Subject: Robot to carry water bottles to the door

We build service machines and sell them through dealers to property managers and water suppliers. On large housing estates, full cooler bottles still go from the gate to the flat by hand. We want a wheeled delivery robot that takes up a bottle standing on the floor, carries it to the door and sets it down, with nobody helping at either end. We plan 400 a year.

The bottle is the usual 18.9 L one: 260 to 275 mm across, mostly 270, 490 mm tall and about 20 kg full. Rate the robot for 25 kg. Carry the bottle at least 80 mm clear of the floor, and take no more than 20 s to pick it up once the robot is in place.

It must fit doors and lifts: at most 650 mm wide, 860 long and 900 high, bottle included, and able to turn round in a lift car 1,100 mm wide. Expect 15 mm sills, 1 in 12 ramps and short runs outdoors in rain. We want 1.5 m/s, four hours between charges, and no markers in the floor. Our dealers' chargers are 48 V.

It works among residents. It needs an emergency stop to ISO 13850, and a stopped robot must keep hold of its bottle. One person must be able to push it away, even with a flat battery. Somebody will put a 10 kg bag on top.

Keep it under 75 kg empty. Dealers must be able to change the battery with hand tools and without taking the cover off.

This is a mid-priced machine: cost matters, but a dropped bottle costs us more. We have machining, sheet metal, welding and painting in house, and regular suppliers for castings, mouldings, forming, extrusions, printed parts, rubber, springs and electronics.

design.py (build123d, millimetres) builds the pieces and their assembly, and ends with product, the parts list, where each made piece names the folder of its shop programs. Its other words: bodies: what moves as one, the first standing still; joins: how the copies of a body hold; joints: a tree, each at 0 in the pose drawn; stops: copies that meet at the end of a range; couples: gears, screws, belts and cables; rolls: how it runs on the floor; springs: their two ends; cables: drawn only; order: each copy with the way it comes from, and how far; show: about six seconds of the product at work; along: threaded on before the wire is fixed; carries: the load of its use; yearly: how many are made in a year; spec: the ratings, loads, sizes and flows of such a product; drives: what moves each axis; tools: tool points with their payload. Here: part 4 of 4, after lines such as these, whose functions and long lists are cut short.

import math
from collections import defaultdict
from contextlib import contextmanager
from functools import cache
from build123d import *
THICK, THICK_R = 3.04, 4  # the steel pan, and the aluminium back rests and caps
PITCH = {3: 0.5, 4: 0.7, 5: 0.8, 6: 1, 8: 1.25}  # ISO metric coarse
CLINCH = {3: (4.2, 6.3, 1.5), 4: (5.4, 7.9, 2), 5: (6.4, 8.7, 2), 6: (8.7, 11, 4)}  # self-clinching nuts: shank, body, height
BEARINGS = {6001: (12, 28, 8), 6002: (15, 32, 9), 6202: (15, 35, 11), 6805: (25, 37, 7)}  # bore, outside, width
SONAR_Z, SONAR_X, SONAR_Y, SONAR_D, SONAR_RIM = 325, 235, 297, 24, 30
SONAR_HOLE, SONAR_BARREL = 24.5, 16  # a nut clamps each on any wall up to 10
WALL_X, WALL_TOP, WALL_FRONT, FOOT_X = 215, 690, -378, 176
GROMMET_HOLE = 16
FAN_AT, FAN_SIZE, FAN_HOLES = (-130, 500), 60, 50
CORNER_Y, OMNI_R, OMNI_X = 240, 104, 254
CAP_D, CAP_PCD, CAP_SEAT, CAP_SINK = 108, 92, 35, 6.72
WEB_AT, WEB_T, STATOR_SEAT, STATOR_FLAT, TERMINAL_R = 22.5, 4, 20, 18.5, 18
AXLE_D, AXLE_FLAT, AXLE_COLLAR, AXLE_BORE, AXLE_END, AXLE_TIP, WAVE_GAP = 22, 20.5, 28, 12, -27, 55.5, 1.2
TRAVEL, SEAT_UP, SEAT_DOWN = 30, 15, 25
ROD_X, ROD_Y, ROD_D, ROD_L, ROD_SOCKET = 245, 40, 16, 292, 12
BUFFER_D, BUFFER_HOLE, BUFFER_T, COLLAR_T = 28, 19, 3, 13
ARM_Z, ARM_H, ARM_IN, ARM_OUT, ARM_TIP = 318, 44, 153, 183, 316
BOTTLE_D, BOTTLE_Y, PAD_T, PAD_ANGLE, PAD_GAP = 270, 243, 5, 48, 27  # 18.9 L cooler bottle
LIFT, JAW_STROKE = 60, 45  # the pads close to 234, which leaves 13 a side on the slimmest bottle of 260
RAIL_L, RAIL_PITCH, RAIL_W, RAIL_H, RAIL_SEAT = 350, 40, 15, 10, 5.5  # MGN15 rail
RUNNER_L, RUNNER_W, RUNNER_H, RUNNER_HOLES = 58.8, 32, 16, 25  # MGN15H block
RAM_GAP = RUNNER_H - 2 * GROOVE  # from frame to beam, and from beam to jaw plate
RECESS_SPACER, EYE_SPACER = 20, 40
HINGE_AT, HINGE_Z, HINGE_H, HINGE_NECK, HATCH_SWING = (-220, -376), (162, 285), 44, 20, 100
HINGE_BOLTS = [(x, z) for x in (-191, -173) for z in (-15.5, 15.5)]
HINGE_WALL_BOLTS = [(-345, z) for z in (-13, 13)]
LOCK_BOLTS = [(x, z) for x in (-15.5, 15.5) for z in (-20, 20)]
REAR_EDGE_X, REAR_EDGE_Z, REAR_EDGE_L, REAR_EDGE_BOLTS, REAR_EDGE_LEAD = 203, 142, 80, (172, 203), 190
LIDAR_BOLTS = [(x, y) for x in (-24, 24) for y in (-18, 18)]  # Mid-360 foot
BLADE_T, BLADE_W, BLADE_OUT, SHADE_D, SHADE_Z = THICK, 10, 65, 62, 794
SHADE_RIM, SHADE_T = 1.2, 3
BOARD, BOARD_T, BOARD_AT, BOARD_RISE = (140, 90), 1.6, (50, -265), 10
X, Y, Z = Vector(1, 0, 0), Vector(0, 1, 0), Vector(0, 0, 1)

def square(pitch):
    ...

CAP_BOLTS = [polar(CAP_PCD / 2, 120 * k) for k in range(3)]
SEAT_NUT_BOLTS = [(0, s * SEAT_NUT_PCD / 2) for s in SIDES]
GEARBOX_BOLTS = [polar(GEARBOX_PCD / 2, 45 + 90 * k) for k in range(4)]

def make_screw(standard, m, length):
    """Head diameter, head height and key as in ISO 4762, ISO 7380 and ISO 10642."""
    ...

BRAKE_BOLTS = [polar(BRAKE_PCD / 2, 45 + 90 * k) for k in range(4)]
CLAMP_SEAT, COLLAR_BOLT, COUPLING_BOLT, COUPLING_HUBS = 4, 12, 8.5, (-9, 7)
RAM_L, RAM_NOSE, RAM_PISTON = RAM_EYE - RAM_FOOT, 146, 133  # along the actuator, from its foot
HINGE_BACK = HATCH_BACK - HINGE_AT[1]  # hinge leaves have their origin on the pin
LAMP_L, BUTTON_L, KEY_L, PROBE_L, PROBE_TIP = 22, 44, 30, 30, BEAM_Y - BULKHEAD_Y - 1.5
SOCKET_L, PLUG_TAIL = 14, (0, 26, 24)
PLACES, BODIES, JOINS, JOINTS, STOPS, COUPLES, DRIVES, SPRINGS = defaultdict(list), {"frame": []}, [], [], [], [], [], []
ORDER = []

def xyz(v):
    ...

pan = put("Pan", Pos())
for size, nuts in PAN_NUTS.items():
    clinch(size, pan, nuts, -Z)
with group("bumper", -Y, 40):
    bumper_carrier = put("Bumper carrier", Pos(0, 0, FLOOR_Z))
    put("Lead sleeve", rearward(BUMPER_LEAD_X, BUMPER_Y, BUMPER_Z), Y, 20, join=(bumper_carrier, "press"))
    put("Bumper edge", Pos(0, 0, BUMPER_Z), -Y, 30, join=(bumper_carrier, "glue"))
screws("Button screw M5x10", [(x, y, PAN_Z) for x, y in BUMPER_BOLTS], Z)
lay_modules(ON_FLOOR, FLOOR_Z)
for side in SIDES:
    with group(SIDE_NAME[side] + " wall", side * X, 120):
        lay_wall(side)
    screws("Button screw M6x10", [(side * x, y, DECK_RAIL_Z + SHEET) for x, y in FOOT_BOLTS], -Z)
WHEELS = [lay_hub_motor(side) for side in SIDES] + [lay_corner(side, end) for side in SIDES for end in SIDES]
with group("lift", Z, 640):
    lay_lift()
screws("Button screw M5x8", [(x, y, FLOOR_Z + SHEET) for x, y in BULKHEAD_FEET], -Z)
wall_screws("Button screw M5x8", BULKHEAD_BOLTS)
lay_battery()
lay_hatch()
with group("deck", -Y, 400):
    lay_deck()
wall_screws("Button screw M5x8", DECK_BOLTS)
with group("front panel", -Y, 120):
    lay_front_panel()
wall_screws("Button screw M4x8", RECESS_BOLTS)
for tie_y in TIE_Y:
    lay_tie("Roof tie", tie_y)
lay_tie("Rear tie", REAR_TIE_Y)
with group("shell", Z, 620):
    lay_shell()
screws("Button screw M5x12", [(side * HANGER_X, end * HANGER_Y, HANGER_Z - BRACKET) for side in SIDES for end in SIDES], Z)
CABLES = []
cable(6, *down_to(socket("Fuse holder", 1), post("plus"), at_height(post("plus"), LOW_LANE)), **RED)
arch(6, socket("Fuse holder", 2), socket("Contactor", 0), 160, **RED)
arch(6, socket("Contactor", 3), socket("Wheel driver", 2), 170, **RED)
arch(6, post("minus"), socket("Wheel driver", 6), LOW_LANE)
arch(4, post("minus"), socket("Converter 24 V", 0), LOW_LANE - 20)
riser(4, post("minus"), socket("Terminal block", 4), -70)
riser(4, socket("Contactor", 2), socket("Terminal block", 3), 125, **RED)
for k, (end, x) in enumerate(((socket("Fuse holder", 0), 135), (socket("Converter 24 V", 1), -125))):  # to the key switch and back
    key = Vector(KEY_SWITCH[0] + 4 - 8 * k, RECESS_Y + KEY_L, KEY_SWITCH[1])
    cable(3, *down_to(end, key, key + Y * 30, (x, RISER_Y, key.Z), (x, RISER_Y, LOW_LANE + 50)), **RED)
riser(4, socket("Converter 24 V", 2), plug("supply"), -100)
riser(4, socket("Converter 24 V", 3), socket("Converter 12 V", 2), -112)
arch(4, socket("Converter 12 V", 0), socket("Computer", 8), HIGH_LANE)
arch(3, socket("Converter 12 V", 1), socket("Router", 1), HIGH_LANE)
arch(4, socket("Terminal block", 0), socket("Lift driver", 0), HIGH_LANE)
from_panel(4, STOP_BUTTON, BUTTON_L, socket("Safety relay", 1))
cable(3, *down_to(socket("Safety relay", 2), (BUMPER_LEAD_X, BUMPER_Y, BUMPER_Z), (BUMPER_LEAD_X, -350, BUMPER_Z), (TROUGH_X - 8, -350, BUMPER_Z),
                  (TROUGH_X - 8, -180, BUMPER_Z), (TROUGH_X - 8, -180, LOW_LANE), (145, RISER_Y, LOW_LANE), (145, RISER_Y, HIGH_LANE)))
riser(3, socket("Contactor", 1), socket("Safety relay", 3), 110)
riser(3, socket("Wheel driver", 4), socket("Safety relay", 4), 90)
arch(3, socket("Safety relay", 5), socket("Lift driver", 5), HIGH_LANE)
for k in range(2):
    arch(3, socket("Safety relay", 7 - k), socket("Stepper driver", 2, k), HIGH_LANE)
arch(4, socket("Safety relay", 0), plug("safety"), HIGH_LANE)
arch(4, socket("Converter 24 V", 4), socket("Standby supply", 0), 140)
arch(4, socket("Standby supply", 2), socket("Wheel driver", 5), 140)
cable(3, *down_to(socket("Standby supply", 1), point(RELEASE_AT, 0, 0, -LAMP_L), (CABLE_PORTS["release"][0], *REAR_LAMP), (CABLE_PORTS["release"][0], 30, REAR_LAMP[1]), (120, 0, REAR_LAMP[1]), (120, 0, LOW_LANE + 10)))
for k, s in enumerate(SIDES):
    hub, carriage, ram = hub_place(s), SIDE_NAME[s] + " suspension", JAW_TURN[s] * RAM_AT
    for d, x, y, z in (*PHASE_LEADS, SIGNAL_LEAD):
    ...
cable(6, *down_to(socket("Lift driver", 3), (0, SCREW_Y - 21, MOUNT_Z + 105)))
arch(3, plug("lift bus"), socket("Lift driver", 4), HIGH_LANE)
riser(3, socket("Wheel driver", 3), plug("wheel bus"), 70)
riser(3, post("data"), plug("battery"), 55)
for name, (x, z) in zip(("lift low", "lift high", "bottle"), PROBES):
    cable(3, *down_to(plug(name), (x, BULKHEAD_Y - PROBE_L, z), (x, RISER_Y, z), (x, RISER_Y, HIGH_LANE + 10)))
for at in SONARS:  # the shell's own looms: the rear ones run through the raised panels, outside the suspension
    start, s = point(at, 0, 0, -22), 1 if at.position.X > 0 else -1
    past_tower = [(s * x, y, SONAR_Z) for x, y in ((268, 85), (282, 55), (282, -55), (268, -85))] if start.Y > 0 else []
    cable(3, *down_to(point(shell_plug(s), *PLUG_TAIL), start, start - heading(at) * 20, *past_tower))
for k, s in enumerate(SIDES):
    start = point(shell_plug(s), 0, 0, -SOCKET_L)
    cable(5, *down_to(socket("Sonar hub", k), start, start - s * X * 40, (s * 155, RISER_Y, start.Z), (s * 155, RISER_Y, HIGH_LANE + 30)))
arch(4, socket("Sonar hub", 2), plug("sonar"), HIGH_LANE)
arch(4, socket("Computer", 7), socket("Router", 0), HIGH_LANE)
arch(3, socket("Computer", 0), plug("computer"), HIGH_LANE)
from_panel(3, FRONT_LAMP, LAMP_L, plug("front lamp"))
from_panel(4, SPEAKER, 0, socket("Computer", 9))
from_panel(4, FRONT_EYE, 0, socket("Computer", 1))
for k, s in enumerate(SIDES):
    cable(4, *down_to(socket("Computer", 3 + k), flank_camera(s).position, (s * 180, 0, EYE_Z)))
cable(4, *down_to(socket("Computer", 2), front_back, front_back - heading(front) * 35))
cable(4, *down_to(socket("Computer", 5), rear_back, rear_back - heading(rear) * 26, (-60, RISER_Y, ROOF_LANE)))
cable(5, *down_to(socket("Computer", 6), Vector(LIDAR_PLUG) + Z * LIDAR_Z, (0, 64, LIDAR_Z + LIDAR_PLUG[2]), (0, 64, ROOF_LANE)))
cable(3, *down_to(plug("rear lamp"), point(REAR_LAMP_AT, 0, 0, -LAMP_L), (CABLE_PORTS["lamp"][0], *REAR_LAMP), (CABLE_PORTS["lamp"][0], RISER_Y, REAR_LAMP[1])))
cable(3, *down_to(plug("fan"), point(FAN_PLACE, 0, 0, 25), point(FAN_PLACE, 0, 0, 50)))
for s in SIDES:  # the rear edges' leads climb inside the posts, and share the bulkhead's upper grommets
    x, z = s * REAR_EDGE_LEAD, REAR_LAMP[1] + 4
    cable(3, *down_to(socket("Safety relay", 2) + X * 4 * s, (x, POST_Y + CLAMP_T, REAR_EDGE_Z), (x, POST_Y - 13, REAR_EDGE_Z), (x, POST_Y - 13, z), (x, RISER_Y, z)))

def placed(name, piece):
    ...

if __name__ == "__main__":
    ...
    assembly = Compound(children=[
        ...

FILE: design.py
        *placed("Button screw M6x12", make_screw("ISO7380", 6, 12)),  # Button screw M6x12
        *placed("Button screw M6x16", make_screw("ISO7380", 6, 16)),  # Button screw M6x16
        *placed("Button screw M6x30", make_screw("ISO7380", 6, 30)),  # Button screw M6x30
        *placed("Button screw M8x16", make_screw("ISO7380", 8, 16)),  # Button screw M8x16
        *placed("Button screw M8x20", make_screw("ISO7380", 8, 20)),  # Button screw M8x20
        *placed("Button screw M8x25", make_screw("ISO7380", 8, 25)),  # Button screw M8x25
        *placed("Cap screw M3x10", make_screw("ISO4762", 3, 10)),  # Cap screw M3x10
        *placed("Cap screw M3x12", make_screw("ISO4762", 3, 12)),  # Cap screw M3x12
        *placed("Cap screw M3x16", make_screw("ISO4762", 3, 16)),  # Cap screw M3x16
        *placed("Cap screw M3x25", make_screw("ISO4762", 3, 25)),  # Cap screw M3x25
        *placed("Cap screw M4x12", make_screw("ISO4762", 4, 12)),  # Cap screw M4x12
        *placed("Cap screw M4x18", make_screw("ISO4762", 4, 18)),  # Cap screw M4x18
        *placed("Cap screw M5x12", make_screw("ISO4762", 5, 12)),  # Cap screw M5x12
        *placed("Cap screw M5x16", make_screw("ISO4762", 5, 16)),  # Cap screw M5x16
        *placed("Cap screw M5x20", make_screw("ISO4762", 5, 20)),  # Cap screw M5x20
        *placed("Cap screw M6x20", make_screw("ISO4762", 6, 20)),  # Cap screw M6x20
        *placed("Cap screw M6x25", make_screw("ISO4762", 6, 25)),  # Cap screw M6x25
        *placed("Cap screw M8x35", make_screw("ISO4762", 8, 35)),  # Cap screw M8x35
        *placed("Countersunk screw M3x10", make_screw("ISO10642", 3, 10)),  # Countersunk screw M3x10
        *placed("Countersunk screw M3x8", make_screw("ISO10642", 3, 8)),  # Countersunk screw M3x8
    ])

AL_SHEET, AL_BAR = "aluminium 5052-H32", "aluminium 6061-T6"
WHITE, GREY, BLACK = "#f2f3f5 paint", "#6b7275 paint", "#202124 paint"


def made(material, finish, *names, **more):
    return {name: {"folder": name.lower().replace(" ", "_"), "material": material, "finish": finish, **more} for name in names}


def bought(what, finish, grams, **more):
    return {"bought": what, "finish": finish, "grams": grams, **more}


def tapped(m, spots, way, depth):
    return [{"male": False, "d": m, "pitch": PITCH[m], "from": xyz(p), "to": xyz(Vector(p) + way * depth)} for p in spots]


def barrel(d, start, end, male=True):
    return [{"male": male, "d": d, "pitch": 1, "from": [0, 0, start], "to": [0, 0, end]}]


STANDARDS = {"Cap screw": "ISO4762", "Button screw": "ISO7380", "Black screw": "ISO7380", "Countersunk screw": "ISO10642"}
BLACK_SCREWS = ("Black screw", "Countersunk screw")
OMNI = "omni wheel 208 x 62, single row of nine nested rubber rollers, 80 kg"
HUB_MOTOR = "frameless outrunner brushless motor 48 V 200 W, 27 slots, 30 poles, Hall sensors"
BRAKE = "spring-applied friction brake 24 V 10 N m, 94 x 21, hollow, with hexagon-driven disc"
ENCODER = "magnetic ring encoder 4096 counts 5 V"
STEPPER = "NEMA 23 closed-loop stepper motor 48 V 3 A with Tr10x2 lead screw, end collar and nut, IP65"
LEAD_SCREW = "lead screw Tr16x4 with machined ends and bronze flange nut"
GEAR_MOTOR = "brushless gear motor 48 V 60 W, 10:1 planetary, 42 mm, with encoder and 24 V spring-applied brake"
ACTUATOR = f"linear actuator 24 V 30 W, 550 N, 10 mm/s, {JAW_STROKE} mm stroke, self-locking, with end switches and position potentiometer, IP65"
HINGE, LOCK = "concealed gooseneck hinge 44 mm, stainless, 100 deg", "three-dial combination cam lock"
SONAR, LIDAR = "ultrasonic sensor 12 V, IP67, in a threaded M24x1 collar with sealing lip", "360 deg dome lidar 12 V 6.5 W"
CONNECTOR = "M12 panel connector with angled plug, 8 poles, IP67"
STOP, KEY, LOUDSPEAKER = "emergency stop button 22 mm, two NC contacts, 6 A", "key switch 19 mm, 60 V 5 A, with two keys", "weatherproof USB voice speaker with converter and amplifier, 5 V 3 W"

PIECES = {
    **made("ABS", WHITE, "Shell", "Bezel"),
    **made("resin", WHITE, "Plinth", "Shade", "Front housing", "Rear housing"),
    **made("stainless steel 304", "#8a8d90 paint", "Shade arm"),
    **made("mild steel S235", "#4b4c47 paint", "Pan"),
    **made(AL_SHEET, BLACK, "Left wall", "Right wall", "Bulkhead", "Rear tie", "Hub cap", "Back rest"),
    **made(AL_SHEET, GREY, "Front panel", "Hatch"),
    **made(AL_SHEET, "aluminium", "Deck", "Roof tie", "Shell hanger", "Shell shelf", "Battery strap", "Tower plate", "Vent baffle"),
    **made(AL_BAR, "aluminium", "Lidar base", "Keeper", "Leg", "Axle clamp", "Head", "Lower guide", "Upper guide", "Spring seat", "Nut block", "Screw block", "Motor mount", "Arm root", "Arm", "Bearing spacer"),
    **made(AL_BAR, "#1b1b1d paint", "Axle block", "Motor can", "Motor cover", "Lift frame", "Beam", "Jaw plate", "Bumper carrier", "Edge carrier"),
    **made(AL_BAR, "aluminium", "Spoke face", inside="#1b1b1d paint"),
    **made("steel C45", "zinc steel", "Stub axle", "Motor axle"),
    **made("spring steel", "zinc steel", "Spring"),
    **made("rubber NBR", "black rubber", "Buffer", "Pad", "Rest pad"),
    **made("foam", "black foam", "Roof pad", "Battery pad", "Lidar gasket"),
    **made("FR4", "green plastic", "Control board"),
    # All screws have a locking patch, which their standard's names can't say
    **{name: {"bought": f"{STANDARDS[name.rpartition(' ')[0]]} {name.rpartition(' ')[2]}", "finish": "blackened steel" if name.startswith(BLACK_SCREWS) else "stainless steel"}
       for name in PLACES if name.rpartition(" ")[0] in STANDARDS},
    **{f"Bearing {number} {race}": {"bought": f"BEARING {number}"} for number in BEARINGS for race in ("inner", "outer")},
    **{f"Clinch nut M{m}": {"bought": f"CLINCH M{m}"} for m in CLINCH},
    "Standoff": {"bought": f"STANDOFF M3x{BOARD_RISE}"},
    "Axle washer": bought("washer 8.4 x 20 x 2", "zinc steel", 4),
    "Thin nut M8": {"bought": "ISO4035 M8x1"},
    "Thin nut M12": bought("panel nut M12x1", "chrome", 1.7, threads=barrel(12, 0, 4, False)),
    "Panel nut M19": bought("panel nut M19x1", "chrome", 5, threads=barrel(19, 0, 4, False)),
    "Panel nut M22": bought("panel nut M22x1", "chrome", 6, threads=barrel(22, 0, 4, False)),
    "Panel nut M24": bought("plastic panel nut M24x1", "black plastic", 1, material="PA6", threads=barrel(SONAR_D, 0, 4, False)),
    **{f"Spacer M4x{n}": bought(f"hexagon spacer M4 x {n}, tapped through", "zinc steel", n / 4, threads=tapped(4, [(0, 0, 0)], Z, n)) for n in (RECESS_SPACER, EYE_SPACER)},
    "Grommet": bought(f"rubber grommet {GROMMET_HOLE} mm", "black rubber", 1, material="rubber EPDM"),
    "Slot grommet": bought("oval rubber grommet 24 x 90", "black rubber", 4, material="rubber EPDM"),
    "Shell socket": bought(CONNECTOR, "chrome", 14, threads=barrel(12, 0, -SOCKET_L)),
    "Shell plug": bought(CONNECTOR, "black plastic", 18),
    "Slot liner": bought("oval rubber grommet 11 x 13", "black rubber", 0.3, material="rubber EPDM"),
    "Lead sleeve": bought("rubber cable sleeve 5 x 3 x 15", "black rubber", 0.2, material="rubber EPDM"),
    "Cable seal": bought("rubber cable sealing bush 12 x 10, four holes", "black rubber", 1, material="rubber EPDM"),
    "Omni hub": bought(OMNI, "black paint", 520, material="aluminium A380", threads=tapped(3, [(x, y, CAP_SEAT) for x, y in CAP_BOLTS], -Z, 6)),
    "Roller": bought(OMNI, "#26272a rubber", 95, material="rubber NR"),
    "Tyre": bought("solid rubber tyre 200 x 60", "#222325 rubber", 780, material="rubber NR"),
    "Stator": bought(HUB_MOTOR, "copper", 850),
    "Magnet ring": bought(HUB_MOTOR, "blackened steel", 360),
    "Brake": bought(BRAKE, "blackened steel", 700, threads=tapped(4, [(x, y, WEB_AT) for x, y in BRAKE_BOLTS], -Z, 7.5)),
    "Brake disc": bought(BRAKE, "blackened steel", 45),
    "Encoder head": bought(ENCODER, "green plastic", 2),
    "Encoder ring": bought(ENCODER, "dark grey plastic", 7),
    "Shaft seal": bought("radial lip seal 24 x 32 x 5", "black rubber", 3, material="rubber NBR"),
    "Wave washer": bought(f"nested wave spring washer 15.2 x 20 x 0.3, three turns of three waves, 1.95 high when free, 150 N at {WAVE_GAP}", "blackened steel", 0.9),
    "Guide rod": bought(f"hardened and ground shaft 16 h6 x {ROD_L}, one end tapped M8", "chrome", 450, material="hardened shaft steel", threads=tapped(8, [(0, 0, 0)], Z, 20)),
    "Bush": bought("wrapped PTFE-lined plain bush 16 x 18 x 20", "bronze", 8, material="phosphor bronze"),
    "Collar": bought("clamping shaft collar 16 x 34 x 13, aluminium", "aluminium", 23, threads=tapped(5, [(-0.8, COLLAR_BOLT, COLLAR_T / 2)], -X, 10)),
    "Stepper": bought(STEPPER, "black paint", 600),
    "Stepper screw": bought(STEPPER, "stainless steel", 190),
    "Seat nut": bought(STEPPER, "bronze", 50, threads=tapped(3, [(x, y, 0) for x, y in SEAT_NUT_BOLTS], Z, 6)),
    "Rail": bought(f"linear guide rail MGN15 x {RAIL_L}", "stainless steel", 370),
    "Runner": bought("linear guide ball carriage MGN15H", "stainless steel", 92, threads=tapped(3, [(x, y, RUNNER_H) for x, y in square(RUNNER_HOLES)], -Z, 4.5)),
    "Lift screw": bought(LEAD_SCREW, "steel", 240),
    "Lift nut": bought(LEAD_SCREW, "bronze", 230),
    "Coupling": bought("clamping jaw coupling 25 x 28, bores 8 and 10", "aluminium", 28, threads=tapped(3, [(-0.5, COUPLING_BOLT, z) for z in COUPLING_HUBS], -X, 8)),
    "Gear motor": bought(GEAR_MOTOR, "black paint", 930, threads=tapped(4, [(x, y, 0) for x, y in GEARBOX_BOLTS], Z, 9)),
    "Gear motor shaft": bought(GEAR_MOTOR, "steel", 30),
    "Jaw actuator": bought(ACTUATOR, "black plastic", 320),
    "Jaw actuator rod": bought(ACTUATOR, "stainless steel", 50, threads=tapped(5, [(RAM_L, RAM_GAP / 2, 0)], -Y, RAM_GAP)),
    "Hinge leaf": bought(HINGE, "stainless steel", 55, threads=tapped(3, [(x - HINGE_AT[0], HINGE_BACK, z) for x, z in HINGE_BOLTS], Y, 3)),
    "Hinge foot": bought(HINGE, "stainless steel", 50, threads=tapped(4, [(-WALL_X - HINGE_AT[0], y - HINGE_AT[1], z) for y, z in HINGE_WALL_BOLTS], -X, 5)),
    "Lock case": bought(LOCK, "zinc steel", 70, threads=tapped(3, [(x, 0, z) for x, z in LOCK_BOLTS], Y, 7)),
    "Lock knob": bought(LOCK, "chrome", 50),
    "Bumper edge": bought("pressure-sensitive safety edge 10 x 8 x 540 with end caps, 24 V", "#18181a rubber", 50, material="rubber EPDM"),
    "Rear edge": bought(f"pressure-sensitive safety edge 10 x 8 x {REAR_EDGE_L} with end caps, 24 V", "#18181a rubber", 8, material="rubber EPDM"),
    "Sonar collar": bought(SONAR, "black plastic", 4, material="PA6", threads=barrel(SONAR_D, 0, -SONAR_BARREL)),
    "Sonar": bought(SONAR, "#b9bcbd paint", 10),
    "Lamp": bought("blue LED indicator lamp 12 mm, 24 V 20 mA", "#3a5cff plastic", 8, threads=barrel(12, 0, -LAMP_L)),
    "Release button": bought("momentary push button 12 mm, 24 V 2 A, IP67", "black plastic", 8, threads=barrel(12, 0, -LAMP_L)),
    "Limit switch": bought("inductive proximity switch M8, 24 V, 3 mm on all metals", "chrome", 15, threads=barrel(8, 0, -PROBE_L)),
    "Bottle sensor": bought("diffuse photoelectric sensor M8, 24 V", "chrome", 15, threads=barrel(8, 0, -PROBE_L)),
    "Stop switch": bought(STOP, "chrome", 45, threads=barrel(22, 0, -16)),
    "Stop mushroom": bought(STOP, "#b3131f plastic", 10),
    "Key switch": bought(KEY, "chrome", 40, threads=barrel(19, 0, -KEY_L)),
    "Keys": bought(KEY, "chrome", 14),
    "Speaker case": bought(LOUDSPEAKER, "aluminium", 110),
    "Speaker grille": bought(LOUDSPEAKER, "black plastic", 5),
    "Camera": bought("wide-angle USB camera 5 V 1 W, IP67", "black plastic", 45),
    "Front depth camera": bought("stereo depth camera 90 mm, USB 5 V 2.5 W", "black plastic", 72),
    "Rear depth camera": bought("stereo depth camera 62 mm, USB 5 V 2 W", "black plastic", 25),
    "Lidar body": bought(LIDAR, "dark grey paint", 235, threads=tapped(3, [(x, y, 0) for x, y in LIDAR_BOLTS], Z, 6)),
    "Lidar dome": bought(LIDAR, "#0b1a26 plastic", 30),
    "Fan": bought("fan 60 x 25 with finger guards, 24 V 2 W", "black plastic", 55, threads=tapped(4, [(x, y, 0) for x, y in square(FAN_HOLES)], Z, 10)),

    "Battery": bought("lithium battery pack 48 V 15 Ah 50 A with BMS protection, thermistor and charge socket, IP65", "#27354d plastic", 5200),
    "Wheel driver": bought("dual hub motor servo driver 48 V 2 x 15 A, CAN, with stop input, brake outputs and a 24 V input that releases the brakes, IP65", "black paint", 430),
    "Contactor": bought("DC contactor 48 V 50 A, 24 V coil, IP67", "black plastic", 180),
    "Fuse holder": bought("covered fuse block 58 V with a 40 A and a 5 A fuse, IP65", "black plastic", 45),
    "Converter 24 V": bought("DC-DC converter 48 V to 24 V 8 A, IP67", "aluminium", 280),
    "Standby supply": bought("DC standby supply 24 V 2 A with charger and its own protected 10 Wh cells, IP65", "black plastic", 190),
    "Converter 12 V": bought("DC-DC converter 24 V to 12 V 6 A", "aluminium", 110),
    "Computer": bought("embedded computer 12 V 25 W with inertial sensor", "dark grey paint", 650),
    "Safety relay": bought("two-channel safety relay 24 V 6 A with safety-edge input, instant contacts and a delayed one", "yellow plastic", 150),
    "Router": bought("4G, Wi-Fi, GNSS and 433 MHz router with built-in antennas, 12 V 5 W", "dark grey paint", 130),
    "Stepper driver": bought("closed-loop stepper driver 48 V 5 A, CAN, with torque-off input", "black paint", 210),
    "Lift driver": bought("brushless motor driver 48 V 5 A, CAN, with torque-off input and brake output", "black paint", 120),
    "Terminal block": bought("two-pole distribution terminal block 60 V 20 A with three 5 A fuses", "grey plastic", 40),
    "Sonar hub": bought("eight-channel ultrasonic sensor controller 24 V, RS485", "black plastic", 70),
}

product = {
    "name": "Six-wheeled water delivery robot",
    "yearly": 400,
    "pieces": PIECES,
    "bodies": BODIES,
    "joins": JOINS,
    "joints": JOINTS,
    "stops": STOPS,
    "couples": COUPLES,
    "springs": SPRINGS,
    "drives": DRIVES,
    "tools": [{"on": f"Arm-{k}", "at": [0, BOTTLE_Y, ARM_Z], "payload_kg": 12.5} for k in (1, 2)],  # one 25 kg bottle between both arms
    "rolls": {"along": [0, -1, 0], "wheels": WHEELS},
    # The pack gives 50 A; all peaks together take 43.4 A, 39 through the main fuse and 4.4 through the key switch.
    # 48 V, 40 A: battery > 40 A fuse > contactor > wheel driver (hub motors 2 x 15 A peak on three leads each; a nine-core cable each for the 24 V brake, Hall sensors and encoder)
    #   and > terminal block, 5 A a branch > lift driver (gear motor, brake and encoder, 3 A peak) and two stepper drivers (spring seats and encoders, 3 A each).
    # 48 V, 5 A: battery > 5 A fuse > key switch > 24 V converter.
    # 24 V, 8 A: the standby supply's charger; control board, 5 A fuse > safety relay, lamps, fan, limit switches, bottle sensor, sonar hub (eight sonars);
    #   through the relay's contact > two bridges > jaw actuators (1.5 A peak each; five cores, three of them for the potentiometer).
    # 12 V, 6 A: computer, router, and through the computer the lidar; 5 V USB: three cameras, two depth cameras, and the speaker with its sound.
    # Grip: the board reads each jaw's place and current, and sets the current's limit. The jaws close with 120 N and open again if they stall over a gap of 276;
    #   only then they get their full force, and the lift starts once both have reached it short of their ends.
    # Reversing: the wheel driver's settings limit it to 0.05 m/s, as the rear edges yield only a few millimetres.
    # Stop: button, and the three safety edges in series > safety relay, which the board's watchdog timer also holds in > at once the jaw supply, the wheel driver's stop input,
    #   and the torque-off inputs of lift driver (whose brake falls in) and stepper drivers; a second later the contactor's coil. The board reads the relay's state.
    #   The wheels' friction brakes then fall in, at any speed: 2 x 10 N m stop the laden robot at 2.3 m/s2, and hold it on 13 degrees. The screws of jaws and spring seats lock themselves.
    # Brake release, with the key off, the stop pressed or the pack flat: standby supply > button on the left rear post, as long as it is held > wheel driver's release input > both brakes (2 x 0.7 A).
    # CAN: computer, control board, battery, wheel driver, lift driver and on to both stepper drivers.
    "cables": CABLES,
    "order": ORDER,
    "show": [
        {"move": {"roll": -350, "lift": -LIFT}, "seconds": 1.5},
        {"move": {"left jaw": PAD_GAP, "right jaw": PAD_GAP}, "seconds": 0.8},
        {"move": {"lift": LIFT, "left preload": -SEAT_DOWN, "right preload": -SEAT_DOWN}, "seconds": 1.2},
        {"move": {"roll": 0, "left suspension": 15, "right suspension": 15}, "seconds": 1},
        {"move": {"roll": 350, "left suspension": 0, "right suspension": 0}, "seconds": 1},
        {"move": {"lift": -LIFT, "left preload": 0, "right preload": 0}, "seconds": 1},
        {"move": {"left jaw": 0, "right jaw": 0}, "seconds": 0.6},
        {"move": {"roll": 650, "lift": 0}, "seconds": 1},
    ],
    "carries": [{"on": ["Pad-1", "Pad-2"], "newtons": 250}],
    "spec": {"grams": 57000, "volts": 48, "size": [2 * (OMNI_X + CAP_SEAT + THICK), 785.7, SHADE_Z + SHADE_T]},
}
